Our labs own good positive-displacement hand pipettes, and staff spend hours a day on repeat work with them. We want a benchtop robot arm that uses those same pipettes, unmodified, under a computer's control.

1. Store five pipettes and fetch any of them. Each weighs 150 g. The handle is 30 mm wide, 36 mm deep and rounded. The lower end hangs up to 190 mm below the finger hook's tip; the hook's tip sits 4 mm below its root.
2. Set the volume by turning the fluted knob (15 to 19 mm across, top 45 mm above the hook's tip) and confirm it on the mechanical counter.
3. Push the knob down 20 mm with 35 N; its last stop ejects the tip. Press new tips on with 25 N without tipping over.
4. Reach across our deck blocks, standing two deep (262 mm) in front. A block is 172 x 131 x 53 mm. Its long side has three 6 x 3 mm magnets at 63.5 mm pitch, 5.5 mm above the bench, sunk 0.8 mm, poles N S N. It must pull off with under 20 N.
5. Move the pipette's lower end from bench level to 170 mm above it.
6. Store within 410 x 410 mm and 610 mm height; weigh at most 12 kg.
7. If power fails, nothing may drop.
8. A trapped finger may feel at most 150 N. Fingers must not reach the drives in the body.
9. Apart from lifting it, plugging it in and pulling off blocks, setting up or packing away takes under 10 N by hand.
10. Run from our 19 V, 65 W adapter (5.5 x 2.1 mm plug) and a USB-B cable.
11. Withstand wiping with 70% ethanol, in rooms at 4 to 37 °C.
12. We need 150 a year, at a unit cost of at most 2,800 euros, with at most 15,000 euros of tooling in all.

# The design

**What the brief loads**

The hard case is pressing on a tip: 25 N upward at full reach. Plunger force stays inside the hand, between thumb and grip. The farthest block corner and the farthest stored pipette set the reach.

**1. An arm whose joint motors carry no weight**

Three vertical joints ride on one vertical lift. With horizontal joints, 25 N at the required 0.37 m takes 9.2 N m before the arm's own weight. A servo that fits a slim link stalls at 10 N m, and the arm would drop without power. A gantry needs no such torque, but it stands over the labware and cannot fold into 410 mm.

The shoulder-to-pipette reach is 164 + 153 + 151 = 468 mm. The farthest block corner lies 368 mm from the shoulder. The stored pipettes need the rest: with the shoulder at its limit, the farthest is about 260 mm from the elbow, and the hand must meet it squarely.

**2. A lift that locks itself**

A belt or ball screw would need a brake. A Tr8 x 2 screw has a lead angle of atan(2 / (π x 7)) = 5.2°, below the friction angle of about 9° at a coefficient of 0.15. The travel is 226 mm.

The 0.13 N m stepper gives 2π x 0.13 / 0.002 = 408 N ideally, and about 135 N at an estimated efficiency of one third, with thread and rail friction. A longer motor would only raise the force on a finger.

The carriage runs on a size 15 rail, screwed to a 45 x 15 mm aluminium spine. Pressing a tip bends the spine with 25 x 515 = 12.9 N m. That is 8.8 MPa at a 6 mm dowel hole. With the carriage 180 mm above the brace, the spine's bending alone lets the hand give about 1.4 mm. I accept this, because a load cell is to control the force that presses on a tip.

**3. Links sized by their servos**

A joint servo is 33.5 x 44 mm, 55.3 mm across its corners. A tube of 60 mm outside and 57 mm bore takes its tail, so the joints stay short. In filament-wound GRP with a 1.5 mm wall, the bending stress is 11,700 / 3,930 = 3 MPa.

Each outer link holds the servo's horn and idler between two aluminium tongues. Their faces are 52 mm apart, so the shoulder moment becomes 11.7 / 0.052 = 225 N on each. A one-sided horn would put the whole moment into the servo's output bearing.

**4. Setting the volume at the column**

A knob driver in the hand would add a servo at the arm's end and stand in the thumb's way. The twister therefore hangs under the column's head. The lift raises the knob into a ribbed rubber cone and follows it as it winds in or out. A camera on the column reads the counter.

**5. A hand that grips, then presses**

One servo turns an oval cam between two jaw tails. The cam's half-width grows from 19.4 to 24 mm, which closes the pads from about 37 to 25 mm. At 100 N a pad and a friction coefficient of 0.5, the grip holds 100 N along the pipette. Beside its pivot each jaw bends with 100 x 25.5 / (9.4 x 2² / 6) = 407 MPa, so the jaws are hardened 420 stainless.

The hook's tip sits 16 mm below the arm's axis. A second servo swings the thumb through a parallel crank and link. Its 0.7 A limit gives 4 x 0.7 / 2.3 = 1.2 N m, or 43 N at the 28.25 mm thumb radius. From a knob 45 mm above the hook's tip, the thumb can push 24 mm. It then swings up, clear of the twister. A lead screw on the plunger's axis would stay in the way.

A camera under the hand finds the labware.

**6. Storage that folds**

A fixed rack would make the robot about 450 mm wide. This one turns 90° on a pin. Disc springs clamp the hinge, so friction holds it upright without a latch. The places lie 54 mm apart on a 295 mm curve, which turns each towards the hand. Each hook drops behind a 4 mm lip.

**7. A base that is also the ballast**

The plate is 10 mm stainless steel. Aluminium would lose about two thirds of its weight, and the robot would tip sooner. Its 172 mm edge carries three magnets with poles S N S, opposite the block's. A rubber mat stands 0.5 mm proud below.

The robot tips over the plate's left rear edge. There the plate bulges out under the folded hand, to 170 mm left of the column's axis. At full reach an estimated 108 N of weight acts 216 mm inside the mat's edge, and the pipette presses 691 mm from it, so tipping takes 108 x 216 / 691 = 34 N. An edge up to 49 mm further in would save 0.9 kg, but the robot would tip at 29 N, too close to the 25 N that a new tip needs.

**8. Skins without hard tooling**

Injection moulds for two column halves 535 mm tall would alone break the tooling limit. The column and foot are vacuum-cast in silicone moulds. The smaller covers are laser-sintered, which needs no tools.

Two spring-rolled curtains close the lift's slot above and below the shoulder. The shoulder's cover runs 1.5 mm from the column.

**Making, at 150 a year**

- Base plate, hand frame, link, crank and head bracket: laser-cut 304 stainless, bent where needed. Holes stay clear of bends.
- Spine and brace: sawn aluminium bar, drilled in jigs.
- Yokes, bulkheads, wrist plug and twister: turned aluminium; the yokes are then milled.
- Shoulder bracket, clevis and cam: milled, with corners to suit the cutter.
- Column shells and foot: cast polyurethane with 3 mm main walls, painted. Threaded inserts are glued in.
- Covers, caps, rack shells, cradle and thumb: sintered PA12, with open hollows so that powder runs out.
- Tubes: sawn from wound stock, with no threads in the wall.
- Cone: compression-moulded NBR, in one small mould.
- Bought: six bus servos, stepper with screw and nut, rail, curtains, cameras, home sensor, magnets, disc springs and fasteners.

**Assembly**

1. Glue mat and magnets to the plate; bolt on spine and brace.
2. Fit rail, stops, home sensor, shoulder servo on its bracket, then the head with motor and twister.
3. Fit rack stay, control board and curtain angles.
4. Close the left shell with camera and sockets, then fit the rack's clevis.
5. Close the right shell with the curtain rollers; add foot and rack.
6. Bond each link in a jig that keeps its joint axes parallel.
7. Build the hand. Join the links from the shoulder outwards; at each joint, plug the looms together and close the servo's covers before the next link is screwed on.
8. Fit the caps last, over the yoke screws.

**Check against the brief**

The model that follows doesn't yet have the changes asked for under 3 and 8 and in the last paragraph; they, the labs' answer under 5 and the costs under 12 hold up its release.

1. Met for storage: five places. The hook seat is 203 mm above the bench, so a 190 mm pipette clears the 10.5 mm plate top by 2.5 mm. Fetching is to be tested: the hand passes between neighbouring pipettes with an estimated 0.5 to 0.8 mm a side.
2. To be tested: the cone's grip on worn knobs and the reading of the counter.
3. Stroke met, 24 mm against 20. The 43 N is worked from the servo's rating and must be tested. Tipping is estimated at 34 N against 25 N, also to be tested. Pressing tips on without tipping over is still missed: at half current the lift presses with 108 N and nothing measures it. A load cell at its nut must stop it short of tipping; the cell's seat between nut and bracket and its lead have to be worked out, and whether it can do so despite the rail's friction is to be tested.
4. Reach met: 468 mm against 368 mm. Wells close to the shoulder need a tight fold, to be tested. Block pull-off is estimated at 15.7 N, to be tested.
5. Met for the longest pipettes: 194 mm against 170. One that hangs less than 158 mm below its hook's tip does not reach the bench. To serve it, rail, lower stop, twister and the lower end of the column's slot would have to sit lower, so we ask the labs: how far does their shortest pipette hang?
6. Size met: about 365 x 365 mm folded against 410 x 410, and 546 mm high against 610. The estimated 10.9 kg against 12 leaves out the load cell and slats, and must be worked out again with them.
7. The lift should hold by its screw angle, 5.2° against about 9°; grease can leave only about 6°, so a power cut in motion is to be tested. The other arm joints carry no weight. The grip without power is to be tested.
8. Force on a finger to be tested: at full current the lift would press down with 135 N plus up to 40 N of arm load, or 175 N. The controller is therefore to halve the current on the way down, which gives 135 / 2 + 40 = 108 N. Keeping fingers from the drives is missed: the curtains are only fabric, and sprung cloth gives way to a finger. They must become slats running in channels beside the slot, and then pass a probe test; room has to be worked out for their thicker rolls and for the front channel, where the servo passes about 3 mm from the column's wall.
9. To be tested: raising the rack is estimated at 5.1 N, folding the arm at 4 N.
10. Jack and USB-B socket fit. Servo limits total 3 A at 12 V, or 36 W, and cameras take 2 W. That leaves 27 W for stepper, board and losses, which are still to be added up.
11. To be tested: ethanol on paint and rubber, and running at 4 and 37 °C. Nothing is sealed, so it is wiped, never flooded.
12. Not costed. Silicone moulds, sintering, laser cutting and stock servos serve the aim, but a silicone mould lasts only about 20 castings, or some eight sets a year. Unit cost and tooling must be worked out against 2,800 and 15,000 euros before release.

Two further points stay open. The cable loops at the joints bend on 4 to 7 mm, too tight for the 2.2 mm USB cable, which in motion usually wants about 16 mm. They need wider loops, then a life test. The arm joints' limits are set in the servos, with no stop pins, so an unpowered joint can be turned too far and strain its cables; stops have to be added.

design.py (build123d, millimetres) builds the pieces and their assembly, and ends with product, the parts list, where each made piece names the folder of its shop programs. Its other words: bodies: what moves as one, the first standing still; joins: how the copies of a body hold; joints: a tree, each at 0 in the pose drawn; loose: taken away before the rest moves; stops: copies that meet at the end of a range; loops: pins that close a linkage; couples: gears, screws, belts and cables; followers: pushed along until they touch; springs: their two ends; order: each copy with the way it comes from, and how far; show: about six seconds of the product at work; prop: only held or worked on; slings: cloth or cord fast to two bodies; carries: the load of its use; yearly: how many are made in a year; spec: the ratings, loads, sizes and flows of such a product; aside: pushed off its place meanwhile; harnesses: wires and cables with their ends, holds and runs, cut to length. Part 1 of 3:

FILE: design.py
"""Benchtop robot arm that works hand pipettes, folded for transport."""
from bisect import bisect
from functools import cache
from itertools import accumulate, pairwise, product as grid
from math import cos, dist, radians, sin, sqrt

from build123d import *


CUT, KEEP = Mode.SUBTRACT, Mode.INTERSECT
X, Y, Z = Vector(1, 0, 0), Vector(0, 1, 0), Vector(0, 0, 1)
BOTH = (1, -1)
PITCH = {2.5: 0.45, 3: 0.5, 4: 0.7, 5: 0.8, 6: 1, 8: 1.25}
CLEAR = {2.5: 2.9, 3: 3.4, 4: 4.5, 5: 5.5, 6: 6.6, 8: 9}
GLUE, PLAY = 0.1, 0.3

# Base. DOCK lies at its front corner, x along the long docking edge.
PLATE_T, MAT_T, MAT_RECESS, MAT_INSET, MAT_W = 10, 1.5, 1, 8, 19
SOLE = MAT_T - MAT_RECESS
DECK = SOLE + PLATE_T
DOCK = Plane(Location((16, -150, 0), (0, 0, 40)))
DOCK_LONG, DOCK_SHORT, WING = 172, 131, 83
BASE_RIGHT, BASE_BACK, BASE_LEFT = (107, 75), (-6, 163), (-155, 70)  # the left rear edge, over which the robot tips, reaches under the folded hand
WELL, WELL_SIZE = DOCK.location * Location((23, 40, 0), (0, 0, 5)), (32, 64)
MAGNET_D, MAGNET_T, MAGNET_PITCH, MAGNET_Z = 6, 3, 63.5, SOLE + PLATE_T / 2
MAGNETS = [(DOCK.from_local_coords((u, v, MAGNET_Z)), way) for u, v, way in [
    *((DOCK_LONG / 2 + k * MAGNET_PITCH, 0, DOCK.y_dir) for k in (-1, 0, 1)), (0, 33, DOCK.x_dir), (0, 95, DOCK.x_dir), (-23, DOCK_SHORT, DOCK.y_dir)]]
SEAT = SOLE + 5  # floor of the counterbores
FOOT_SCREWS = [Vector(x, y, SEAT) for x, y in ((42, -98), (114, -38), (-30, -82))]
SHELL_SCREWS = [Vector(s * x, y, SEAT) for s in BOTH for x, y in ((43, -31), (30, 87))]
FOOT_TOP, FOOT_DEPTH = 53, 38

# A deck block, sold apart, on the long edge. It is as long and wide as the two docking edges and level with the foot
DECK_BLOCK, DECK_BLOCK_PULL = DOCK.location * Pos(DOCK_LONG / 2, -DOCK_SHORT / 2), 20
NEST_SIZE, NEST_DEPTH = (128.5, 86.2), 6  # SBS nest
MAGNET_SINK, MAGNET_SEATS = 0.8, [Vector(k * MAGNET_PITCH, DOCK_SHORT / 2, MAGNET_Z) for k in (-1, 0, 1)]  # outer poles N S N

# Column. Rows: height, then the reach of front, nose half width, side, front corner and back.
WALL = 3
COLUMN = [(DECK, 73, 30, 63, 46, 105), (80, 62, 26, 63, 40, 103), (108, 48, 18, 62, 33, 101), (118, 45, 16, 62, 31, 100), (200, 45, 16, 61, 31, 97),
          (425, 45, 16, 58, 31, 96), (441, 45, 16, 58, 31, 96), (447, 55, 20, 58, 33, 96), (462, 94, 18, 58, 35, 96), (474, 105, 15, 58, 36, 96),
          (500, 109, 9, 58, 36, 95), (518, 109, 11, 57, 36, 94), (544, 108, 13, 53, 35, 84), (546, 78, 7, 31, 23, 48)]
SCOOP_Z, SCOOP_X, SCOOP_Y = (134, 443), 18, -25
FLANK = Plane((38, -25, 0), x_dir=(sin(radians(13)), cos(radians(13)), 0), z_dir=(cos(radians(13)), -sin(radians(13)), 0))
SLOT_U, SLOT_Z, CURTAIN_U, CURTAIN_W, CURTAIN_T, CURTAIN_GAP, TAB_T = (4, 49), (143, 435), 28, 50, 0.4, 0.8, 1.5
ROLLER_Z, ROLLER_D, ROLLER_HOLES = (448, 100), 22, [Vector(s * 16, 25.5) for s in BOTH]  # the curtains' spring rollers
ROLLERS = [FLANK.location * Pos(CURTAIN_U, z, -WALL) * Rot(Z=turn) for z, turn in zip(ROLLER_Z, (0, 180))]
SEAM_SCREWS = [(-35, z) for z in (101, 270, 417)] + [(86, z) for z in (150, 270, 375, 470)]
LAP, LAP_TOP = 2.5, 530  # the shells' overlap
POD = Plane((-26, -35, 374), x_dir=(cos(radians(35)), sin(radians(35)), 0), z_dir=(sin(radians(35)), -cos(radians(35)), 0))
POD_SIZE, POD_RIM, POD_FLOOR, LENS_AT, LAMP_AT, POD_SCREWS = (15, 25), 2, 6, -5, 14, (4.5, -17)
POD_HOLLOWS = (0, 0), (7, -4)  # its seat, and the camera's view through the rib
CAMERA_T, FORK_Z = 2, (471, 474)  # the camera's board, and the ribs that hold the head on the spine
PANEL_Y, PANEL_T = 88, 2  # recessed rear panel
JACK_AT, USB_AT, SWITCH_AT = (Vector(-14, PANEL_Y, z) for z in (44, 68, 94))

# Lift
SPINE_W, SPINE_FRONT, SPINE_BACK, SPINE_TOP = 45, 38, 53, 479
SPINE_Y = (SPINE_FRONT + SPINE_BACK) / 2
SPINE_BOLTS = [Vector(s * 14, SPINE_Y) for s in BOTH]
BRACE_W, BRACE_H = 20, 70
BRACE_AT = Vector(12, SPINE_BACK + BRACE_W / 2)
BRACE_SCREWS = [Vector(BRACE_AT.X, SPINE_FRONT, z) for z in (48, 70)]
ARM_Z, LIFT = 175, (-1, 225)
RAIL_X, RAIL_L, RAIL_H, CARRIAGE_L = -5, 300, 16, 58.8
RAIL_Z, CARRIAGE_Y = ARM_Z + sum(LIFT) / 2, SPINE_FRONT - RAIL_H
RAIL_SCREWS = [Vector(RAIL_X, SPINE_FRONT, RAIL_Z + 40 * (k - 3.5)) for k in range(8)]
STOP_D, STOP_L = 6, 24
STOPS = [Vector(-16, SPINE_BACK, ARM_Z + end - s * (CARRIAGE_L + STOP_D) / 2) for end, s in zip(LIFT, BOTH)]
SENSOR_AT, SENSOR_HOLE = Vector(18.5, SPINE_FRONT, 366), Vector(16, SPINE_FRONT, 245)  # the lift homes upward, away from the labware
FLAG_AT, FLAG_L = Vector(19.7, CARRIAGE_Y, ARM_Z - 19), 5  # a screw head that passes 1 from the sensor
LEAD, SCREW_AT = 2, Vector(0, -2)
BRACKET_T, BRACKET_Z, BRACKET_LEFT, BRACKET_FRONT, BRACKET_ROUND = 7, (-35, 31), -21, -18, 6.5
CARRIAGE_SCREWS = [Vector(RAIL_X + a * 12.5, CARRIAGE_Y - BRACKET_T, ARM_Z + b * 12.5) for a, b in grid(BOTH, BOTH)]
NUT_SCREWS = [SCREW_AT + (8 * X).rotate(Axis.Z, 45 + 90 * k) + (ARM_Z + BRACKET_Z[1]) * Z for k in range(4)]
HEAD_T, MOTOR_L = 3, 23
MOTOR_SCREWS = [SCREW_AT + (a * 15.5, b * 15.5, SPINE_TOP) for a, b in grid(BOTH, BOTH)]  # NEMA 17
BOARD_SIZE, BOARD_T, BOARD_GAP = (56, 140), 1.6, 5
BOARD = Plane((0, SPINE_BACK + BOARD_GAP, 375), x_dir=-X, z_dir=Y)
BOARD_HOLES = [(a * 14, b * 48) for a, b in grid(BOTH, BOTH)]

# Bus servos: reach of nose and tail from the axis, width, height, horn face from the middle
BIG_NOSE, BIG_TAIL, BIG_W, BIG_H, BIG_HORN, BIG_HORN_D = 13.75, 44.75, 33.5, 44, 26, 24
BIG_TAIL_HOLES = [Vector(-BIG_TAIL, a * 10, b * 12) for a, b in grid(BOTH, BOTH)]
BIG_HORN_HOLES = [Vector(a * 4.8, b * 4.8) for a, b in grid(BOTH, BOTH)]
BIG_FACE_HOLE, BIG_SOCKETS = Vector(-26, 0), [Vector(-10, s * BIG_W / 2, -3) for s in BOTH]
SMALL_NOSE, SMALL_TAIL, SMALL_W, SMALL_H, SMALL_HORN, SMALL_HORN_D = 11.25, 35.25, 28.5, 34, 19, 18
SMALL_TAIL_HOLES = [Vector(-SMALL_TAIL, a * 8, b * 6) for a, b in grid(BOTH, BOTH)]
SMALL_FACE_HOLES = [Vector(x, s * 11) for x, s in grid((7, -28), BOTH)]
SMALL_HORN_HOLES = [Vector(a * 4, b * 4) for a, b in grid(BOTH, BOTH)]

# Knob twister
TWISTER_AT, TWISTER_D, TWISTER_Z, GROOVE_Z, GROOVE_W, HUB_TOP = Vector(0, -80), 30, 409, 450.5, 1.5, 482
SLEEVE_BORE, CONE_D, CONE_H, CONE_R, CONE_RIBS = 22, 25, 16, (9.3, 7.2), 12
HUB_BORE, HUB_FLOOR, HUB_SPIGOT, HUB_SPIGOT_D = 18, 5, 10, SLEEVE_BORE - 0.06
TWISTER_SERVO = Plane(TWISTER_AT + (HUB_TOP + SMALL_HORN) * Z, x_dir=-Y, z_dir=-Z).location

# Arm. Each link's frame lies on its inner joint, x along the link.
UPPER_L, FORE_L, SHOULDER_POSE, ELBOW_POSE, WRIST_POSE, FOLD = 164, 153, -110, -96, -44, 101
SHOULDER, SHOULDER_SWING = Pos(68, -2, ARM_Z), (-1, 175)
UPPER = SHOULDER * Rot(Z=SHOULDER_POSE)
ELBOW = UPPER * Pos(UPPER_L)
FORE = ELBOW * Rot(Z=ELBOW_POSE)
WRIST = FORE * Pos(FORE_L)
HAND = WRIST * Rot(Z=WRIST_POSE)
TUBE_D, TUBE_WALL, TUBE_SHORT = 60, 1.5, 19
PLUG_D = TUBE_D - 2 * TUBE_WALL - 2 * GLUE
COLLAR, SPIGOT, YOKE_BORE, TONGUE_R, TONGUE_TOP = 43, 12, 51, 12, 29
THROAT, SHOULDER_THROAT = (41.5, 25.9), (37, 9)  # depth and corner radius
BULKHEAD_T, BULKHEAD_L, BULKHEAD_BORE, BUSH_D, CABLE_HOLE = 8, 24, 53, 13, Vector(0, 19.5, 0)
CAP_R, CAP_END = 18, 36
COVER_R, SHOULDER_R, COVER_H, COVER_TOP, COVER_SEAM, COVER_WALL = 48, 44, 27.5, 25.3, -4, 2
BRACKET_RIGHT = SHOULDER.position.X - BIG_TAIL
CURTAIN_OUT = [abs(z - ARM_Z) - BIG_H / 2 for z in ROLLER_Z]
CLIP_D, CLIP_T, CLIP_REACH, SADDLE_H = 5, 1.2, 10, 3.2  # cable clips
CLIP_EYE = Vector(CLIP_D / 2 + CLIP_T, CLIP_REACH)
NOSE_SADDLE, YOKE_SADDLE = Plane((BIG_NOSE, 0, 4), x_dir=-Z, z_dir=X).location, Pos(COLLAR + 8, 0, 0.2 - YOKE_BORE / 2)
CLIP_SCREWS = [Vector(SPINE_W / 2, SPINE_Y + 2, 280), Vector(BRACKET_RIGHT, 8.5, ARM_Z - 29)]

# Rack, drawn lowered about its hinge pin. It points and curves forward, so that the hand meets all five places within 2 degrees of square.
RACK_PIN, RACK_YAW, RACK_POSE = Vector(-75, -17, 206), 13, 90
HINGE = Plane(Pos(RACK_PIN) * Rot(Z=RACK_YAW))
RACK = HINGE.location * Rot(Y=RACK_POSE)
RACK_R, RACK_W, RACK_H, RACK_DROP, RACK_START, RACK_SWEEP, RACK_STEP = 295, 41, 39, 21, 5.5, 53, 10.5
RACK_PLACES = [6 + RACK_STEP * k for k in range(5)]
RACK_SCREWS = [min(a + RACK_STEP / 2, RACK_SWEEP - 0.2) for a in RACK_PLACES]
CORE_W, CORE_T, CORE_SCREWS = 16, 6, [Vector(-16, -0.5), Vector(-32, -0.5)]
KNUCKLE_R, LEAF_T, CLEVIS_W, CLEVIS_GAP, CLEVIS_FLOOR, HEEL, HEEL_Z = 5, 9.5, 22, 10.1, 8, 17, -34
HOOK_W, HOOK_FLOOR, HOOK_LIP, HOOK_WALL, NOTCH_Y = 14, 18, 22, 29, -10.5
RACK_PIN_L, DISC_T, DISC_FREE, DISC_RISE, PIVOT_D = 20, 0.5, 0.25, 0.07, 7  # three nested pairs of disc springs clamp the knuckle with 640 N
THRUST_L = RACK_PIN_L - LEAF_T - 6 * DISC_T - 3 * DISC_RISE
THRUST_SLEEVE = PIVOT_D - 0.06, 5.1, THRUST_L
HEEL_SCREW = Vector(10.5, 0, -27.5)  # takes up the lowered rack's side play
STAY_T, STAY_H = 10, 25
STAY_X, STAY_Z = -SPINE_W / 2 - STAY_T, RACK_PIN.Z - RACK_DROP
STAY_SCREWS = [Vector(STAY_X, SPINE_Y, STAY_Z + s * 6) for s in BOTH]
CLEVIS_SCREWS = [Vector(STAY_X, -12, STAY_Z + s * 6) for s in BOTH]

# The pipettes are of the positive-displacement kind: the plunger's last stop ejects the tip, and there is no ejector button.
# The finger hook droops and is held 12 below the arm's axis; the fluted knob, 18 across, stands 35 to 45 above it.
# They reach up to 205 below the hook, or 195 in the two places over the base plate
HANDLE_W, HANDLE_DEPTH = 30, 36

# Hand, in the frame HAND. Rows: height, then the reach of back, side and front from HAND_MID, and of the jowl's cheek.
HAND_MID, HAND_WALL = 112, 2
HOOD = [(-22, 34, 27, 26), (0, 45, 34.5, 32), (40, 50, 38.5, 46), (85, 48, 38.5, 46), (116, 37, 32, 40), (136, 19, 16.5, 22), (138, 5, 5, 5)]
JOWL = [(-66, 22, 26, 50, 25), (-64, 33, 34, 72, 32), (-45, 53, 36, 76, 31.5), (-20, 58, 37.5, 76, 31.5), (-6, 50, 35, 42, 32), (14, 45, 34, 34, 30), (36, 30, 26, 22, 22)]
HOOD_RIM = [(170, 20), (131, 34), (131, 75), (122, 112), (106, 134), (106, 150), (170, 150)]
CHEEK_X, CHIN_X, MOUTH_W = 155, 132, 39
HAND_SEAM_SCREWS, CHEEK_SCREW, CHEEK_SEAT, CHIN_SCREW = [(74, 43), (81, 100)], Vector(127, 0, -17), 31, Vector(65, 0, -33)
EYE_AT, EYE_D, EYE_T = Vector(107, 0, -78), 40, 10
EYE_SOCKET = Vector(-8, 4, EYE_T + 2.5)
SHEET_T, WEB_X, FRAME_W, PLUG_L, PLUG_BORE, PLUG_FLOOR = 2, 82, 54, 22, 46, 7
WEB_SCREWS, WEB_HOLE = [Vector(WEB_X, a * 18, b * 9) for a, b in grid(BOTH, BOTH)], Vector(WEB_X, 0, 13)
PALM_Z, PALM_T = -36, 6
PALM_SCREWS = [Vector(x, s * FRAME_W / 2, PALM_Z + PALM_T / 2) for s in BOTH for x in (97, 108)]
GRIP_X, CAM_LOW, CAM_FLANK, CAM_NOSE, CAM_T, CAM_HUB, CAM_SEAT = 96, 19.4, 36, 18.5, 6, 10.5, SMALL_HORN + 12.5
GRIP_SERVO = Plane((GRIP_X, 0, PALM_Z + PALM_T + SMALL_H / 2), x_dir=-X, z_dir=-Z).location
PALM_FRONT = GRIP_X + SMALL_TAIL
JAW_PIN, JAW_PIN_L, TIE_T = Vector(119.5, 15.5, PALM_Z), 22, 2.5
JAW_PINS, PILLAR = [Vector(JAW_PIN.X, s * JAW_PIN.Y, PALM_Z) for s in BOTH], (PIVOT_D - 0.15, 4.2, JAW_PIN_L)
JAW_Y, JAW_TIP, JAW_BEND, JAW_OPEN, JAW_SWING = 22.5, 158, 3, 7, 11  # the pads close from 37 to 25; the servo's current limit sets their 100 N
JAWS = [HAND * Pos(p) * Rot(Z=s * JAW_OPEN) * Pos(-p) for p, s in zip(JAW_PINS, BOTH)]
PAD_SIZE, PAD_T, PAD_AT = (14, 34), 8, Vector(151, 0, -41)
SPRING_AT, SPRING_SEAT, SPRING_D, SPRING_WIRE, SPRING_L, SPRING_FREE = Vector(129.5, 0, -46.5), 4, 5, 0.6, 19.45, 23
CRADLE_X, CRADLE_SCREW = PALM_FRONT + 2, Vector(127.5, 0, -51)
THUMB_PIN, CRANK_AT, CRANK_R, THUMB_W, THUMB_POSE, THUMB_SWING = Vector(123, 0, 18), Vector(101, 0, 58), 13, 24, 88, 110
THUMB_R = CRADLE_X + HANDLE_DEPTH / 2 - THUMB_PIN.X  # reaches the plunger's axis
THUMB_SERVO = Plane(CRANK_AT + (SMALL_H - FRAME_W) / 2 * Y, x_dir=-Z, z_dir=Y).location
CRANK_T, LINK_T, LINK_L = 3, 2.5, (CRANK_AT - THUMB_PIN).length  # the thumb's parallel drive
THROW = (CRANK_R * X).rotate(Axis.Y, -THUMB_POSE)
FACE_X, NOTCH_W, NOTCH_Z, HOLLOW_Z, FACE_SCREWS = 130, 36, 44, 58, [Vector(116, 0, z) for z in (25, 37)]
BROW_X, BROW_Z, BROW_T, BROW_ROUND, BROW_SEAT = 96.5, CRANK_AT.Z + SMALL_TAIL, 2.5, 6, 5.5
BROW_SCREWS = [Vector(BROW_X + BROW_T, s * 4.5, 117) for s in BOTH]


def at(frame, point):
    return (frame * Pos(point)).position


def facing(point, way):
    return Plane(point, z_dir=way).location


def block(xs, ys, zs, mode=Mode.ADD):
    with Locations(tuple(sum(ends) / 2 for ends in (xs, ys, zs))):
        Box(*(abs(b - a) for a, b in (xs, ys, zs)), mode=mode)


def rods(points, way, d, length, mode=Mode.ADD):
    with Locations(*(facing(Vector(p) + way * length / 2, way) for p in points)):
        Cylinder(d / 2, length, mode=mode)


def holes(points, way, d, depth):
    rods(points, way, d, depth, CUT)


def tapped(points, way, m, depth):
    """Blind threads, with the tap drill's overrun."""
    holes(points, way, m, depth)
    holes(points, way, m - PITCH[m], depth + 3 * PITCH[m])


def countersunk(points, way, m, depth):
    with Locations(*(facing(p, -way) for p in points)):
        CounterSinkHole(CLEAR[m] / 2, 1.12 * m, depth, 90)


def turned(profile, axis=Axis.Z):
    """A body of revolution from (x, z) corners."""
    with BuildSketch(Plane.XZ) as section:
        Polygon(*profile, align=None)
    revolve(section.sketch, axis)


def outline(corners):
    """A face from (x, y) or (x, y, radius) corners."""
    with BuildSketch() as face:
        with BuildLine():
            FilletPolyline([c[:2] for c in corners], radius=[c[2] if c[2:] else 0 for c in corners], close=True)
        make_face()
    return face.sketch


def folded(corners, t, bend=None):
    """Section of bent sheet from its outer corners, turning left; the inner radius is t unless given."""
    with BuildSketch() as face:
        with BuildLine():
            FilletPolyline(corners, radius=t + (bend or t))
            offset(amount=t, side=Side.LEFT)
        make_face()
    return face.sketch


def flowing(rows, section, step, wall=0):
    """Half of a sculpted body, lofted through rows whose corners are eased; with wall, the room inside."""
    for _ in range(6):
        rows = [rows[0], *(tuple(a + (b - a) * t for a, b in zip(p, q)) for p, q in pairwise(rows) for t in (0.25, 0.75)), rows[-1]]
    if wall:
        rows = [(z, *map(min, zip(*([v - sqrt(wall**2 - (r[0] - z)**2) for v in r[1:]] for r in rows if abs(r[0] - z) < wall))))
                for z, *_ in rows if rows[0][0] + wall <= z <= rows[-1][0] - wall]
    run = [0, *accumulate(dist(p, q) for p, q in pairwise(rows))]
    count, wires = round(run[-1] / step), []
    for k in range(count + 1):
        i = min(bisect(run, s := run[-1] * k / count), len(run) - 1)
        poles = section(*(a + (b - a) * (s - run[i - 1]) / (run[i] - run[i - 1]) for a, b in zip(rows[i - 1], rows[i])))
        spans = len(poles) - 3
        wires.append(Wire([Edge.make_bspline(poles, [0] * 3 + list(range(spans + 1)) + [spans] * 3, 3), Edge.make_line(poles[-1], poles[0])]))
    return Solid.make_loft(wires)


# ---- Base

def dock(u, v):
    return tuple(DOCK.from_local_coords((u, v)))[:2]


@cache
def base_outline():
    with BuildSketch() as face:
        with BuildLine():
            Polyline(dock(-WING, DOCK_SHORT), dock(0, DOCK_SHORT), dock(0, 0), dock(DOCK_LONG, 0))
            ThreePointArc(dock(DOCK_LONG, 0), BASE_RIGHT, BASE_BACK)
            ThreePointArc(BASE_BACK, BASE_LEFT, dock(-WING, DOCK_SHORT))
        make_face()
        fillet(face.vertices().sort_by(Axis.Y)[-1], 55)
    return face.sketch


def mat_outline(play):
    with BuildSketch() as face:
        for inset, mode in ((MAT_INSET + play, Mode.ADD), (MAT_INSET + MAT_W - play, CUT)):
            with BuildSketch(mode=mode) as ring:
                offset(base_outline(), -inset, kind=Kind.INTERSECTION)
                with Locations(WELL * Pos(-15, -15)):
                    Rectangle(*(size + 2 * inset + 20 for size in WELL_SIZE), mode=CUT)
                fillet([v for v in ring.vertices() if v.Y < 50], 3.5)
    return face.sketch


def make_base_plate():
    with BuildPart() as plate:
        with BuildSketch(Plane.XY.offset(SOLE)) as blank:
            add(base_outline())
            fillet([v for v in blank.vertices() if v.Y < 0], 2)
            with Locations(WELL):
                RectangleRounded(*WELL_SIZE, 3, mode=CUT)
        extrude(amount=PLATE_T)
        extrude(mat_outline(0), MAT_T, Z, mode=CUT)
        holes([p - SEAT * Z for p in FOOT_SCREWS + SHELL_SCREWS], Z, 9, SEAT)
        holes(FOOT_SCREWS + SHELL_SCREWS, Z, CLEAR[4], PLATE_T)
        countersunk([p + SOLE * Z for p in SPINE_BOLTS], Z, 6, PLATE_T)
        countersunk([BRACE_AT + SOLE * Z], Z, 8, PLATE_T)
        for point, way in MAGNETS:
            holes([point], way, MAGNET_D + GLUE, MAGNET_T)
    return plate.part


def make_mat():
    with BuildPart() as mat:
        extrude(mat_outline(0.3), MAT_T, Z)
        holes(FOOT_SCREWS, -Z, 9.5, SEAT)
    return mat.part


def make_foot():
    with BuildPart() as foot:
        with BuildSketch(Plane.XY.offset(DECK)) as plan:
            add(outline([(*dock(0.5, 0.5), 1.5), (*dock(DOCK_LONG - 0.5, 0.5), 2), (*dock(189, FOOT_DEPTH), 7), (*dock(72, FOOT_DEPTH), 45), (10, -67, 40), (*dock(0.5, 101), 2)]))
        extrude(amount=FOOT_TOP - DECK)
        fillet(foot.edges().group_by(Axis.Z)[-1], 1)
        with BuildSketch(Plane.XY.offset(DECK)):  # hollow underside
            add(outline([(*dock(u, v), 4) for u, v in ((62, 4), (140, 4), (140, FOOT_DEPTH - 4), (62, FOOT_DEPTH - 4))]))
        extrude(amount=FOOT_TOP - DECK - WALL, mode=CUT)
        with Locations(WELL):
            w, l = (size / 2 for size in WELL_SIZE)
            block((-w, w), (-l, l - 8), (DECK, 30), CUT)
            block((-w, w), (-l, l - 2), (30 + WALL, FOOT_TOP), CUT)
            block((-w - 12, 0), (-l, l - 2), (FOOT_TOP - 2, FOOT_TOP), CUT)
            block((-4, w), (l - 2, l + 1), (FOOT_TOP - 2, FOOT_TOP + 3))
        with Locations(Pos(0, -COLUMN[0][1] - 0.4, DECK) * Rot(X=-9)):  # leans with the column's skirt
            block((-45, 32), (0, 20), (-5, FOOT_TOP), CUT)
        with Locations(DOCK):
            block((6, 44), (0.5, 5), (FOOT_TOP - 2, FOOT_TOP + 3))
        holes([p + (DECK - SEAT) * Z for p in FOOT_SCREWS], Z, 5 + GLUE, 9)
    return foot.part


def make_deck_block():
    # Holds one microplate. Without the magnets on its other sides, which take further blocks
    with BuildPart() as holder:
        with BuildSketch():
            RectangleRounded(DOCK_LONG, DOCK_SHORT, 4)
        extrude(amount=FOOT_TOP)
        with BuildSketch(Plane.XY.offset(FOOT_TOP)):
            Rectangle(*NEST_SIZE)
        extrude(amount=-NEST_DEPTH, mode=CUT)
        offset(amount=-WALL, openings=holder.faces().sort_by(Axis.Z)[0])
        chamfer(holder.faces().sort_by(Axis.Z)[-1].edges(), 1)
        rods(MAGNET_SEATS, -Y, 10, MAGNET_SINK + MAGNET_T + WALL)
        holes(MAGNET_SEATS, -Y, MAGNET_D + GLUE, MAGNET_SINK + MAGNET_T)
    return holder.part


# ---- Column

@cache
def column_body(wall):
    def section(z, front, nose, side, corner, back):
        flank = [(nose + (side - nose) * t, -front + (front - corner) * t) for t in (0, 0.4, 0.8, 1)]
        return [(x, y, z) for x, y in [(0, -front), *flank, (side, 16 - corner), (side - 2, 32), (side - 19, back - 14), (17, back), (0, back)]]
    return flowing([(DECK - 2 * wall, *COLUMN[0][1:]), *COLUMN[1:]], section, 7, wall)


@cache
def scooped_column(wall):
    """The right half, less the long hollow beside the front rib."""
    with BuildPart() as hollow:
        with BuildSketch(Plane.XZ.offset(-SCOOP_Y - wall)):
            with Locations((SCOOP_X + 50, sum(SCOOP_Z) / 2 - 2)):
                RectangleRounded(100 + 2 * wall, SCOOP_Z[1] - SCOOP_Z[0] - 4 + 2 * wall, 24 + wall)
        extrude(amount=22)
        fillet(hollow.edges().group_by(Axis.Y)[-1], 9 + wall)
    with BuildPart() as column:
        add(column_body(wall))
        add(hollow.part, mode=CUT)
        if not wall:
            fillet([e for e in column.edges().filter_by(GeomType.BSPLINE) if e.center().X > 1 and e.center().Y < SCOOP_Y - 2 and 120 < e.center().Z < 445], 3.5)
    return column.part


def flank_relief(grow):
    """The flat along which the shoulder travels."""
    with BuildPart() as relief:
        with BuildSketch(FLANK.offset(-grow)):
            with Locations((45, sum(SCOOP_Z) / 2)):
                Rectangle(130, SCOOP_Z[1] - SCOOP_Z[0] + 2 * grow)
        extrude(amount=40)
        fillet(relief.faces().sort_by(Axis((0, 0, 0), FLANK.z_dir))[0].edges().filter_by(Plane.XY), 6 + grow)
    return relief.part


def seam_bosses(points, way, skin, screwed):
    """Bosses from the seam out to the skin: counterbored in one half, with pilot holes in the other."""
    with BuildPart() as bosses:
        rods(points, way, 9, 70)
        add(skin, mode=KEEP)
    add(bosses.part)
    holes(points, way, 3.2 if screwed else 2.3, 10.5)
    if screwed:
        holes([Vector(p) + 4 * way for p in points], way, 6.2, 70)


def seam_lap(outer, inner, reach):
    """A band along the seam, between two depths under the skin."""
    skin, room = (column_body(wall).faces().filter_by(Plane.YZ)[0] for wall in (outer, inner))
    band = extrude(skin - room, reach, X, both=True, mode=Mode.PRIVATE)
    return band.split(Plane.XY.offset(DECK)).split(Plane.XY.offset(LAP_TOP + reach), Keep.BOTTOM)


def column_mounts(side, skin):
    """Two feet on the base plate, and a fork round the spine."""
    points = [p + (DECK - SEAT) * Z for p in SHELL_SCREWS if p.X * side > 0]
    with BuildPart() as mounts:
        for p in points:
            block((p.X - side * 6, side * 70), (p.Y - 6, p.Y + 6), (DECK, DECK + 12))
        block((side * (SPINE_W / 2 - 3), side * 70), (SPINE_FRONT - 5, SPINE_BACK + 5), FORK_Z)
        block((0, side * (SPINE_W / 2 + PLAY)), (SPINE_FRONT - PLAY, SPINE_BACK + PLAY), FORK_Z, CUT)
        add(skin, mode=KEEP)
    add(mounts.part)
    holes(points, Z, 5 + GLUE, 9)


def make_column_right():
    def body(wall):
        return scooped_column(wall) - flank_relief(wall)
    with BuildPart() as shell:
        add(body(0))
        add(body(WALL), mode=CUT)
        with Locations(FLANK):
            block(SLOT_U, SLOT_Z, (-WALL - 1, 1), CUT)
        add(seam_lap(1.5, 4, LAP + PLAY), mode=CUT)
        column_mounts(1, skin := body(1))
        points = [at(roller, p) for roller in ROLLERS for p in ROLLER_HOLES]
        with BuildPart():
            rods(points, FLANK.z_dir, 7, 30)
            add(skin, mode=KEEP)
        holes(points, FLANK.z_dir, 2.3, 6)
        seam_bosses([(0, y, z) for y, z in SEAM_SCREWS], X, skin, True)
        twister_opening()
    return shell.part


def twister_opening():
    mouth = TWISTER_AT + (GROOVE_Z - 4) * Z
    holes([mouth], Z, TWISTER_D + 2.5, HUB_TOP - mouth.Z + 1)
    holes([mouth + (16 * X).rotate(Axis.Z, a) for a in (-30, 30, 150, 210)], Z, 4, 24)


def pod_seat(grow):
    with BuildSketch(Plane((POD.origin.X - 2, SCOOP_Y + WALL, POD.origin.Z), x_dir=X, z_dir=-Y)) as oval:
        Ellipse(POD_SIZE[0] + 0.5 + grow, POD_SIZE[1] + 0.2 + grow)
    return oval.sketch


def make_camera_pod():
    """Aims the camera and its lamp at the counter of a pipette that is held into the twister."""
    with BuildPart() as pod:
        with BuildSketch(POD.offset(POD_RIM)):
            Ellipse(*POD_SIZE)
        extrude(amount=-30)
        extrude(pod_seat(0), 30, mode=KEEP)
        with BuildSketch(POD):
            Ellipse(*(r - POD_RIM for r in POD_SIZE))
        extrude(amount=POD_RIM, mode=CUT)
        with BuildSketch(POD.offset(-POD_FLOOR)):
            SlotOverall(43, 13, rotation=90)
        extrude(amount=-30, mode=CUT)
        with Locations(POD):
            block((-4.8, 4.8), (LAMP_AT - 4.8, LAMP_AT + 4.8), (-POD_FLOOR, 0), CUT)
            with Locations((0, LENS_AT, -POD_FLOOR / 2)):
                Cone(2.2, 7, POD_FLOOR, mode=CUT)
            holes([(0, v, -POD_FLOOR) for v in POD_SCREWS], Z, 1.7, 5)
    return pod.part


def make_column_left():
    def body(wall):
        return scooped_column(wall).mirror(Plane.YZ)
    boss = HINGE.from_local_coords((-KNUCKLE_R, 0, -RACK_DROP))
    with BuildPart() as hump:
        block((-KNUCKLE_R, 22), (-14, 14), (-14, 2))
        fillet(hump.edges().filter_by(Axis.X).group_by(Axis.Z)[-1], 2.5)
    with BuildPart() as panel:
        block((-45, 0), (PANEL_Y - PANEL_T, 110), (30, 108))
        add(skin := body(1), mode=KEEP)
    with BuildPart() as shell:
        add(body(0))
        rods([boss], HINGE.x_dir, RACK_W, 60)
        add(HINGE.location * hump.part)
        with BuildSketch(Plane.XY.offset(325)):  # cable rib under the camera
            add(outline([(-45, SCOOP_Y + 1), (-45, -32, 2), (-21, -32), (-21, SCOOP_Y + 1)]))
        extrude(amount=52)
        add(body(WALL), mode=CUT)
        holes([boss], HINGE.x_dir, RACK_W - 2 * WALL, 56)
        with Locations(HINGE):
            for reach, top in ((17, -4), (12, 8)):
                block((-KNUCKLE_R, reach), (-CLEVIS_W / 2 - PLAY, CLEVIS_W / 2 + PLAY), (-14, top), CUT)
            block((-KNUCKLE_R, 5.5), (0, 20), (-5.5, 8), CUT)
        with BuildPart():
            for x, _ in POD_HOLLOWS:
                extrude(Pos(x) * pod_seat(2.5), 30)
            add(skin, mode=KEEP)
        for place in POD_HOLLOWS:
            extrude(Pos(*place) * pod_seat(0.2), 30, mode=CUT)
        add(seam_lap(1.7, 3.2, LAP))
        add(panel.part)
        block((-26, -2), (PANEL_Y, 110), (32, 106), CUT)
        holes([JACK_AT], -Y, 8.2, PANEL_T)
        for point, (w, h) in ((USB_AT, (13, 12)), (SWITCH_AT, (19, 12.7))):
            with Locations(point):
                Box(w + PLAY, 2 * PANEL_T, h + PLAY, mode=CUT)
        column_mounts(-1, skin)
        seam_bosses([(0, y, z) for y, z in SEAM_SCREWS], -X, skin, False)
        twister_opening()
    return shell.part


# ---- Lift

def make_spine():
    with BuildPart() as spine:
        block((-SPINE_W / 2, SPINE_W / 2), (SPINE_FRONT, SPINE_BACK), (DECK, SPINE_TOP))
        tapped([p + DECK * Z for p in SPINE_BOLTS], Z, 6, 17)
        tapped([p + SPINE_TOP * Z for p in SPINE_BOLTS], -Z, 5, 11)
        tapped([*RAIL_SCREWS, SENSOR_AT], Y, 3, 8)
        holes(STOPS, -Y, STOP_D + 0.05, STOP_L)
        tapped([BOARD.from_local_coords((*p, -BOARD_GAP)) for p in BOARD_HOLES], -Y, 3, 7)
        tapped([p + STAY_T * X for p in STAY_SCREWS], X, 5, 11.5)
        tapped(CLIP_SCREWS[:1], -X, 4, 8)
        holes([*BRACE_SCREWS, SENSOR_HOLE], Y, CLEAR[5], SPINE_BACK - SPINE_FRONT)
    return spine.part


def make_brace():
    with BuildPart() as brace:
        with Locations(BRACE_AT + (DECK + BRACE_H / 2) * Z):
            Box(BRACE_W, BRACE_W, BRACE_H)
        tapped([BRACE_AT + DECK * Z], Z, 8, 17)
        tapped([(p.X, SPINE_BACK, p.Z) for p in BRACE_SCREWS], Y, 5, 12)
    return brace.part


def make_shoulder_bracket():
    low, top = (ARM_Z + z for z in BRACKET_Z)
    with BuildPart() as bracket:
        block((BRACKET_LEFT, BRACKET_RIGHT), (BRACKET_FRONT, CARRIAGE_Y), (low, top))
        with BuildSketch(Plane.XZ.offset(BRACKET_T - CARRIAGE_Y)):
            add(outline([(BRACKET_LEFT, low), (BRACKET_RIGHT - BRACKET_T, low), (BRACKET_RIGHT - BRACKET_T, top - BRACKET_T, BRACKET_ROUND), (BRACKET_LEFT, top - BRACKET_T)]))
        extrude(amount=CARRIAGE_Y - BRACKET_FRONT, mode=CUT)
        holes(CARRIAGE_SCREWS, Y, CLEAR[3], BRACKET_T)
        holes([at(SHOULDER, p) for p in BIG_TAIL_HOLES], -X, CLEAR[3], BRACKET_T)
        holes(CLIP_SCREWS[1:], -X, 4, BRACKET_T)
        tapped([FLAG_AT], -Y, 3, 6)
        holes([SCREW_AT + top * Z], -Z, 10.6, BRACKET_T)
        holes(NUT_SCREWS, -Z, 3, BRACKET_T)
    return bracket.part


def make_head_bracket():
    front = TWISTER_AT.Y + SMALL_TAIL
    with BuildPart() as bracket:
        with BuildSketch(Plane.YZ):
            add(folded([(front, SPINE_TOP + 34), (front, SPINE_TOP), (SPINE_BACK + 1, SPINE_TOP)], HEAD_T))
        extrude(amount=SPINE_W / 2, both=True)
        holes([SCREW_AT + SPINE_TOP * Z], Z, 22.4, HEAD_T)
        holes(MOTOR_SCREWS, Z, CLEAR[3], HEAD_T)
        holes([p + SPINE_TOP * Z for p in SPINE_BOLTS], Z, 6, HEAD_T)
        holes([at(TWISTER_SERVO, p) for p in SMALL_TAIL_HOLES], Y, 3, HEAD_T)
    return bracket.part


def make_board():
    with BuildPart() as board:
        with BuildSketch():
            RectangleRounded(*BOARD_SIZE, 2)
        extrude(amount=BOARD_T)
        holes(BOARD_HOLES, Z, 3.2, BOARD_T)
    return board.part


# ---- Twister

def make_twister_hub():
    r, spigot, length = TWISTER_D / 2, HUB_SPIGOT_D / 2, HUB_TOP - GROOVE_Z
    with BuildPart() as hub:
        turned([(0, length), (r, length), (r, GROOVE_W), (r - GROOVE_W, GROOVE_W), (r - GROOVE_W, 0), (spigot, 0), (spigot, 0.5 - HUB_SPIGOT),
                (spigot - 0.5, -HUB_SPIGOT), (HUB_BORE / 2, -HUB_SPIGOT), (HUB_BORE / 2, length - HUB_FLOOR), (0, length - HUB_FLOOR)])
        holes([p + length * Z for p in SMALL_HORN_HOLES], -Z, CLEAR[2.5], HUB_FLOOR)
    return hub.part


def make_twister_sleeve():
    r, length = TWISTER_D / 2, GROOVE_Z - TWISTER_Z
    with BuildPart() as sleeve:
        turned([(CONE_D / 2, 0), (r - 0.8, 0), (r, 0.8), (r, length), (SLEEVE_BORE / 2, length), (SLEEVE_BORE / 2, CONE_H), (CONE_D / 2, CONE_H)])
    return sleeve.part


def make_twister_cone():
    """Its ribs mesh with the flutes of a knob 15 to 19 across; the lift follows the knob as it winds in or out."""
    mouth, throat = CONE_R
    slant = Vector(throat - mouth, 0, CONE_H).normalized()
    with BuildPart() as cone:
        turned([(mouth + 1.5, 0), (CONE_D / 2 - 0.05, 0), (CONE_D / 2 - 0.2, CONE_H), (throat, CONE_H), (mouth - 0.2, 1.5)])
        with PolarLocations(mouth - PLAY, CONE_RIBS):
            holes([-slant], slant, 2.6, CONE_H + 2)
    return cone.part


# ---- Arm

def link_tube(end):
    with BuildPart() as tube:
        rods([COLLAR * X], X, TUBE_D, end - COLLAR)
        holes([COLLAR * X], X, TUBE_D - 2 * TUBE_WALL, end - COLLAR)
    return tube.part


def make_upper_tube():
    return link_tube(UPPER_L - TUBE_SHORT)


def make_fore_tube():
    return link_tube(FORE_L - TUBE_SHORT)


def make_wrist_tube():
    with BuildPart() as tube:
        add(link_tube(WEB_X))
        holes([CHIN_SCREW], Z, CLEAR[3], 10)
    return tube.part


def yoke_with(throat, corner):
    """A collar with two tongues, for the servo's horn and idler; countersunk screws centre it on both."""
    r, end = TUBE_D / 2, COLLAR + SPIGOT
    with BuildPart() as yoke:
        turned([(-TONGUE_R - 1, YOKE_BORE / 2), (end, YOKE_BORE / 2), (end, PLUG_D / 2 - 0.5), (end - 0.5, PLUG_D / 2), (COLLAR, PLUG_D / 2), (COLLAR, r), (-TONGUE_R - 1, r)], Axis.X)
        extrude(Plane.XZ * yoke_throat(throat, corner), r, both=True, mode=CUT)
        extrude(tongue_waste(throat - corner), r, both=True, mode=CUT)
        for s in BOTH:
            block((-r, CAP_END), (-r, r), (s * TONGUE_TOP, s * TUBE_D), CUT)
            countersunk([p + s * TONGUE_TOP * Z for p in BIG_HORN_HOLES], -s * Z, 2.5, 5)
    return yoke.part


def yoke_throat(throat, corner):
    """The tongues' tips flare by 0.5, so that they spring over horn and idler."""
    side = [(throat, BIG_HORN, corner), (2.5 - TONGUE_R, BIG_HORN, 0), (-30, BIG_HORN + 4, 0)]
    return outline([*((x, -z, r) for x, z, r in side[::-1]), *side])


def tongue_waste(root):
    return outline([(-30, -30), (root, -30), (root, -TONGUE_R, 6), (-TONGUE_R, -TONGUE_R, 11), (-TONGUE_R, TONGUE_R, 11), (root, TONGUE_R, 6), (root, 30), (-30, 30)])


def make_yoke():
    return yoke_with(*THROAT)


def make_shoulder_yoke():
    return yoke_with(*SHOULDER_THROAT)


def cap_seat(root):
    """Takes the yoke's tongue out of a cap."""
    with BuildPart() as tongue:
        rods([-CAP_R * X], X, TUBE_D + 0.4, TUBE_D)
        block((-30, 50), (-30, 30), (TONGUE_TOP, 40), CUT)
        extrude(offset(tongue_waste(root), -0.3, mode=Mode.PRIVATE), 40, Z, mode=CUT)
    add(tongue.part, mode=CUT)


def make_cap():
    with BuildPart() as cap:
        with BuildSketch(Plane.XY.offset(24.5)) as plan:
            Circle(CAP_R)
            add(outline([(0, -13.5), (19, -13.5, 2), (22, -18.5, 4), (CAP_END - 0.3, -18.5, 4), (CAP_END - 0.3, 18.5, 4), (22, 18.5, 4), (19, 13.5, 2), (0, 13.5)]))
            fillet([v for v in plan.vertices() if 10 < v.X < 14], 8)
        extrude(amount=8.5)
        fillet(cap.edges().group_by(Axis.Z)[-1], 1.8)
        holes([(0, 0, 0)], Z, 52, 27.5)
        cap_seat(15.6)
    return cap.part


def make_shoulder_cap():
    with BuildPart() as cap:
        with BuildSketch(Plane.XY.offset(27)):
            add(outline([(-CAP_R, -17, 16.5), (CAP_END - 0.3, -17, 3), (CAP_END - 0.3, 17, 3), (-CAP_R, 17, 16.5)]))
        extrude(amount=8)
        fillet(cap.edges().group_by(Axis.Z)[-1], 2)
        cap_seat(28)
    return cap.part


def make_bulkhead():
    # Carries a joint servo inside its tube. A jig holds horn and yoke parallel, at the link's length, while the glue cures
    with BuildPart() as bulkhead:
        rods([-BIG_TAIL * X], -X, PLUG_D, BULKHEAD_L)
        holes([-(BIG_TAIL + BULKHEAD_T) * X], -X, BULKHEAD_BORE, BULKHEAD_L)
        holes(BIG_TAIL_HOLES, -X, CLEAR[3], BULKHEAD_T)
        holes([CABLE_HOLE - BIG_TAIL * X], -X, BUSH_D + GLUE, BULKHEAD_T)
    return bulkhead.part


def cover_screws(r):
    return [((r - 7) * X).rotate(Axis.Z, s * 85) + COVER_SEAM * Z for s in BOTH]


@cache
def joint_cover(r, swing):
    """Both halves of a flattened ball round a servo, with the cable's slot below."""
    with BuildPart() as cover:
        with BuildSketch(Plane.XZ) as section:
            Ellipse(r, COVER_H)
            Rectangle(2 * r, 2 * COVER_TOP - 1.6, mode=KEEP)
            RectangleRounded(42, 2 * COVER_TOP, 0.7)
            with BuildSketch(mode=CUT):
                Ellipse(r - COVER_WALL, COVER_H - COVER_WALL)
                Rectangle(2 * r, BIG_H, mode=KEEP)
            split(bisect_by=Plane.YZ.offset(BIG_HORN_D / 2 + PLAY))
        revolve()
        with BuildPart():
            with BuildSketch(Plane.XZ):
                Ellipse(r - 1, COVER_H - 1)
                split(bisect_by=Plane.YZ.offset(r / 2))
            revolve()
            with BuildSketch():
                for p in cover_screws(r):
                    SlotCenterPoint((1.2 * p.X, 1.2 * p.Y), (p.X, p.Y), 7)
            extrude(amount=COVER_H, both=True, mode=KEEP)
        holes(cover_screws(r), Z, 1.7, 8)
        holes(cover_screws(r), -Z, 2.4, 3)
        holes([p - 3 * Z for p in cover_screws(r)], -Z, 4.6, 20)
        with BuildSketch():
            SlotArc(CenterArc((0, 0), r - 15.5, swing[0], swing[1] - swing[0], mode=Mode.PRIVATE), 8.5)
        extrude(amount=-COVER_H, mode=CUT)
        block((-r, 0), (-BIG_W / 2 - 0.2, BIG_W / 2 + 0.2), (-BIG_H / 2, BIG_H / 2), CUT)
    return cover.part


def elbow_cover(keep):
    with BuildPart() as half:
        add(joint_cover(COVER_R, (-FOLD, FOLD)))
        holes([(0.3 - TUBE_SHORT) * X], -X, TUBE_D + 0.7, COVER_R)
        split(bisect_by=Plane.XY.offset(COVER_SEAM), keep=keep)
    return half.part


def shoulder_cover(keep):
    with BuildPart() as half:
        add(joint_cover(SHOULDER_R, tuple(SHOULDER_POSE + a for a in SHOULDER_SWING)))
        split(bisect_by=Plane(SHOULDER.inverse() * FLANK.offset(1.5).location))
        split(bisect_by=Plane.XY.offset(COVER_SEAM), keep=keep)
    return half.part


def make_joint_cover_top():
    return elbow_cover(Keep.TOP)


def make_joint_cover_bottom():
    return elbow_cover(Keep.BOTTOM)


def make_shoulder_cover_top():
    return shoulder_cover(Keep.TOP)


def make_shoulder_cover_bottom():
    return shoulder_cover(Keep.BOTTOM)


# ---- Rack

def along_rack(angle):
    """A frame on the beam's curved centre line; -y is the side on which the pipettes hang."""
    return Pos(-RACK_START, -RACK_R, -RACK_DROP) * Rot(Z=angle) * Pos(0, RACK_R)

def rack_strip(width, start, end):
    with BuildSketch() as strip:
        SlotArc(CenterArc((-RACK_START, -RACK_R), RACK_R, 90 + start, end - start, mode=Mode.PRIVATE), width)
    return Pos(Z=-RACK_DROP) * strip.sketch


@cache
def rack_beam():
    with BuildPart() as saddle:
        for y, z, size in ((3, 8, (38, 30, 6)), (11, HOOK_WALL, (23, 14, 4))):
            with BuildSketch(Plane((0, y, z))):
                RectangleRounded(*size)
        loft()
        fillet(saddle.edges().group_by(Axis.Z)[-1], 1.5)
    with BuildPart() as notch:  # takes the handle; the finger hook drops into a pocket behind a lip
        extrude(outline([(-24, -22), (24, -22), (13, -17, 9), (8, NOTCH_Y, 8), (-8, NOTCH_Y, 8), (-13, -17, 9)]), RACK_H, both=True)
        with BuildSketch(Plane.XY.offset(HOOK_FLOOR)):
            SlotCenterPoint((0, NOTCH_Y), (0, 7.5), HOOK_W)
        extrude(amount=RACK_H)
    with BuildPart() as lip:
        extrude(Plane.YZ * outline([(NOTCH_Y, 16), (NOTCH_Y + 4, 16), (NOTCH_Y + 4, HOOK_LIP, 1), (NOTCH_Y, HOOK_LIP, 2.5)]), HOOK_W / 2, both=True)
    with BuildSketch(Plane.YZ) as section:
        RectangleRounded(RACK_W, RACK_H, 17)
    with BuildPart() as dome:
        revolve(split(section.sketch, Plane.XZ, Keep.BOTTOM, mode=Mode.PRIVATE), Axis.Z, 180)
    with BuildPart() as beam:
        revolve(along_rack(0) * section.sketch, Axis((-RACK_START, -RACK_R, 0), Z), RACK_SWEEP)
        add(along_rack(RACK_SWEEP) * dome.part)
        with Locations(*map(along_rack, RACK_PLACES)):
            add(saddle.part)
            add(notch.part, mode=CUT)
            add(lip.part)
        extrude(rack_strip(18, -2, RACK_SWEEP + 0.5), 14, both=True, mode=CUT)
        points = [along_rack(a).position for a in RACK_SCREWS]
        for s in BOTH:
            rods([p + s * CORE_T / 2 * Z for p in points], s * Z, 10, 13)
        holes([p + 12 * Z for p in points], -Z, 2.3, 12)
        holes(points, -Z, 3.2, 6)
        holes([p - 5.5 * Z for p in points], -Z, 6.2, RACK_H)
    return beam.part


def make_rack_top():
    return split(rack_beam(), Plane.XY.offset(-RACK_DROP))


def make_rack_bottom():
    return split(rack_beam(), Plane.XY.offset(-RACK_DROP), Keep.BOTTOM)


def make_rack_core():
    with BuildPart() as core:
        extrude(rack_strip(CORE_W, 1.9, RACK_SWEEP), CORE_T / 2, both=True)
        holes([along_rack(a).position + CORE_T * Z for a in RACK_SCREWS], -Z, CLEAR[3], 2 * CORE_T)
        holes(CORE_SCREWS, -Z, CLEAR[4], RACK_H)
    return core.part


def make_rack_knuckle():
    """Its heel stops the lowered rack, its horn the upright one."""
    shelf = -RACK_DROP - CORE_T / 2
    with BuildPart() as leaf:
        with BuildSketch(Plane.XZ):
            add(outline([(-39, HEEL_Z, 1), (HEEL, HEEL_Z, 2), (HEEL, -21, 1), (KNUCKLE_R, -21, 2), (KNUCKLE_R, 11, 0.5), (-1, 11, 2), (-KNUCKLE_R, 2, 5), (-KNUCKLE_R, shelf, 1), (-39, shelf, 1)]))
        extrude(amount=LEAF_T / 2, both=True)
        holes([-LEAF_T * Y], Y, 5.05, 2 * LEAF_T)
        holes([HEEL_SCREW - LEAF_T * Y], Y, 5, 2 * LEAF_T)
        holes([p + shelf * Z for p in CORE_SCREWS], -Z, 4, shelf - HEEL_Z)
    return leaf.part


def heel_pocket():
    near, far = -LEAF_T / 2, CLEVIS_GAP - LEAF_T / 2
    return Plane.YZ * outline([(near, HEEL_Z - 6), (far, HEEL_Z - 6), (far, -15, 4.5), (near, -15, 4.5)])


def make_rack_clevis():
    root = STAY_X + STAY_T - RACK_PIN.X
    with BuildPart() as clevis:
        with BuildSketch(Plane.XZ):
            add(outline([(-KNUCKLE_R, HEEL_Z), (root, HEEL_Z), (root, -9), (16, -9, 5), (12, -KNUCKLE_R), (KNUCKLE_R, -KNUCKLE_R, 3.5), (KNUCKLE_R, KNUCKLE_R, 4.5), (-KNUCKLE_R, KNUCKLE_R, 4.5)]))
        extrude(amount=CLEVIS_W / 2, both=True)
        block((-KNUCKLE_R, CLEVIS_FLOOR), (-LEAF_T / 2, CLEVIS_GAP - LEAF_T / 2), (HEEL_Z, KNUCKLE_R), CUT)
        extrude(heel_pocket(), HEEL, X, mode=CUT)
        holes([(0, 0, 0)], Y, PIVOT_D, CLEVIS_W)
        holes([(0, 0, 0)], -Y, 4, CLEVIS_W)
        with Locations(HINGE.location.inverse()):  # its slanted seat on the stay
            holes(CLEVIS_SCREWS[:1], X, 80, 2 * STAY_T)
            tapped(CLEVIS_SCREWS, -X, 4, 12)
    return clevis.part


def make_thrust_sleeve():
    return sleeve(*THRUST_SLEEVE)


def make_rack_stay():
    with BuildPart() as stay:
        block((STAY_X, STAY_X + STAY_T), (SCOOP_Y + WALL + 0.5, SPINE_BACK), (STAY_Z - STAY_H / 2, STAY_Z + STAY_H / 2))
        holes(STAY_SCREWS, X, CLEAR[5], STAY_T)
        countersunk([p + STAY_T * X for p in CLEVIS_SCREWS], -X, 4, STAY_T)
    return stay.part


# ---- Hand

@cache
def hand_body(wall=0):
    def section(z, back, side, front, cheek=0):
        ahead = [(0.3 * front, cheek), (0.9 * front, cheek), (front, 0.8 * cheek)] if cheek else [(0.7 * front, side), (front, 0.55 * side)]
        return [(HAND_MID + x, y, z) for x, y in ((-back, 0), (-back, 0.55 * side), (-0.7 * back, side), (0, side), *ahead, (front, 0))]
    return flowing(HOOD, section, 6, wall) + flowing(JOWL, section, 6, wall)


@cache
def hand_half():
    with BuildPart() as shell:
        add(hand_body())
        rods([EYE_AT - Z], Z, EYE_D + 6, 18)
        rods([(CHIN_X - 3.2, 0, EYE_AT.Z - 1)], Z, 6, 18)
        add(hand_body(HAND_WALL), mode=CUT)
        with BuildPart():
            rods([CHEEK_SCREW + (FRAME_W / 2 + SHEET_T) * Y], Y, 10, 10)
            rods([CHIN_SCREW + 5 * Z], -Z, 9, 25)
            add(hand_body(1), mode=KEEP)
        split(bisect_by=Plane.XZ, keep=Keep.BOTTOM)
        extrude(Plane.XZ * outline([(*p, 12 * (p[0] < 150 and p[1] < 130)) for p in HOOD_RIM]), 50, both=True, mode=CUT)
        block((CHEEK_X, 200), (-50, 50), (-90, 40), CUT)
        block((HAND_MID, 200), (-MOUTH_W / 2, MOUTH_W / 2), (-60, 50), CUT)
        for half, top in ((29.5, -55), (50, -61.5)):
            block((CHIN_X, 200), (-half, half), (-90, top), CUT)
        holes([WEB_X * X], -X, TUBE_D + 0.4, WEB_X)
        holes([EYE_AT], Z, EYE_D + 0.4, EYE_T + PLAY)
        holes([EYE_AT - Z], Z, EYE_D - 3, 20)
        for point, way in ((CHEEK_SCREW + CHEEK_SEAT * Y, Y), (CHIN_SCREW, -Z)):
            holes([point], -way, CLEAR[3], 4)
            holes([point], way, 6.2, 30)
    return shell.part


def hand_shell(screwed):
    with BuildPart() as shell:
        add(hand_half())
        seam_bosses([(x, 0, z) for x, z in HAND_SEAM_SCREWS], Y, hand_body(1), screwed)
    return shell.part


def make_hand_left():
    return hand_shell(False)


def make_hand_right():
    return hand_shell(True).mirror(Plane.XZ)


def make_wrist_plug():
    back, floor = WEB_X - PLUG_L, WEB_X - PLUG_FLOOR
    with BuildPart() as plug:
        turned([(WEB_X, 0), (WEB_X, PLUG_D / 2), (back, PLUG_D / 2), (back, PLUG_BORE / 2), (floor, PLUG_BORE / 2), (floor, 0)], Axis.X)
        holes(WEB_SCREWS, -X, 3, PLUG_FLOOR)
        holes([WEB_HOLE], -X, BUSH_D + GLUE, PLUG_FLOOR)
        holes([CHIN_SCREW], Z, 3, 15)
    return plug.part


def make_hand_frame():
    side = FRAME_W / 2 + SHEET_T
    with BuildPart() as frame:
        extrude(folded([(140, side), (WEB_X, side), (WEB_X, -side), (140, -side)], SHEET_T), 100, both=True)
        with BuildSketch(Plane.XZ):
            add(outline([(80, -26), (88, -26), (92, -38, 2), (132, -38, 2), (132, -11, 2), (128, -5, 2), (128, 21, 3), (122, 27, 3), (122, 42, 2), (115.5, 43.5), (115.5, 92, 2), (86.5, 92, 2), (86.5, 70), (80, 70)]))
        extrude(amount=side, both=True, mode=KEEP)
        holes(WEB_SCREWS, X, CLEAR[3], SHEET_T)
        holes([WEB_HOLE], X, BUSH_D + 1, SHEET_T)
        holes([(p.X, -side, p.Z) for p in PALM_SCREWS[:2] + FACE_SCREWS], Y, CLEAR[3], 2 * side)
        holes([CHEEK_SCREW - side * Y], Y, 4.2, 2 * side)
        holes([THUMB_PIN - side * Y], Y, 4.05, 2 * side)
        holes([at(THUMB_SERVO, p) for p in SMALL_FACE_HOLES], -Y, CLEAR[2.5], side)
    return frame.part


def make_palm():
    side = FRAME_W / 2
    with BuildPart() as palm:
        with BuildSketch(Plane.XY.offset(PALM_Z)):
            half = [(WEB_X + 0.5, 14, 2), (93, side, 2), (PALM_FRONT, side, 1)]
            add(outline([(x, -y, r) for x, y, r in half] + half[::-1]))
        extrude(amount=PALM_T)
        holes([(GRIP_X, 0, PALM_Z)], Z, SMALL_HORN_D + 0.8, PALM_T)
        countersunk([at(GRIP_SERVO, p + (SMALL_H / 2 + PALM_T) * Z) for p in SMALL_FACE_HOLES], Z, 2.5, PALM_T)
        holes(JAW_PINS, Z, 4, PALM_T)
        holes([CRADLE_SCREW], Z, 3, 30)
        tapped(PALM_SCREWS[:2], -Y, 3, 7)
        tapped(PALM_SCREWS[2:], Y, 3, 7)
    return palm.part
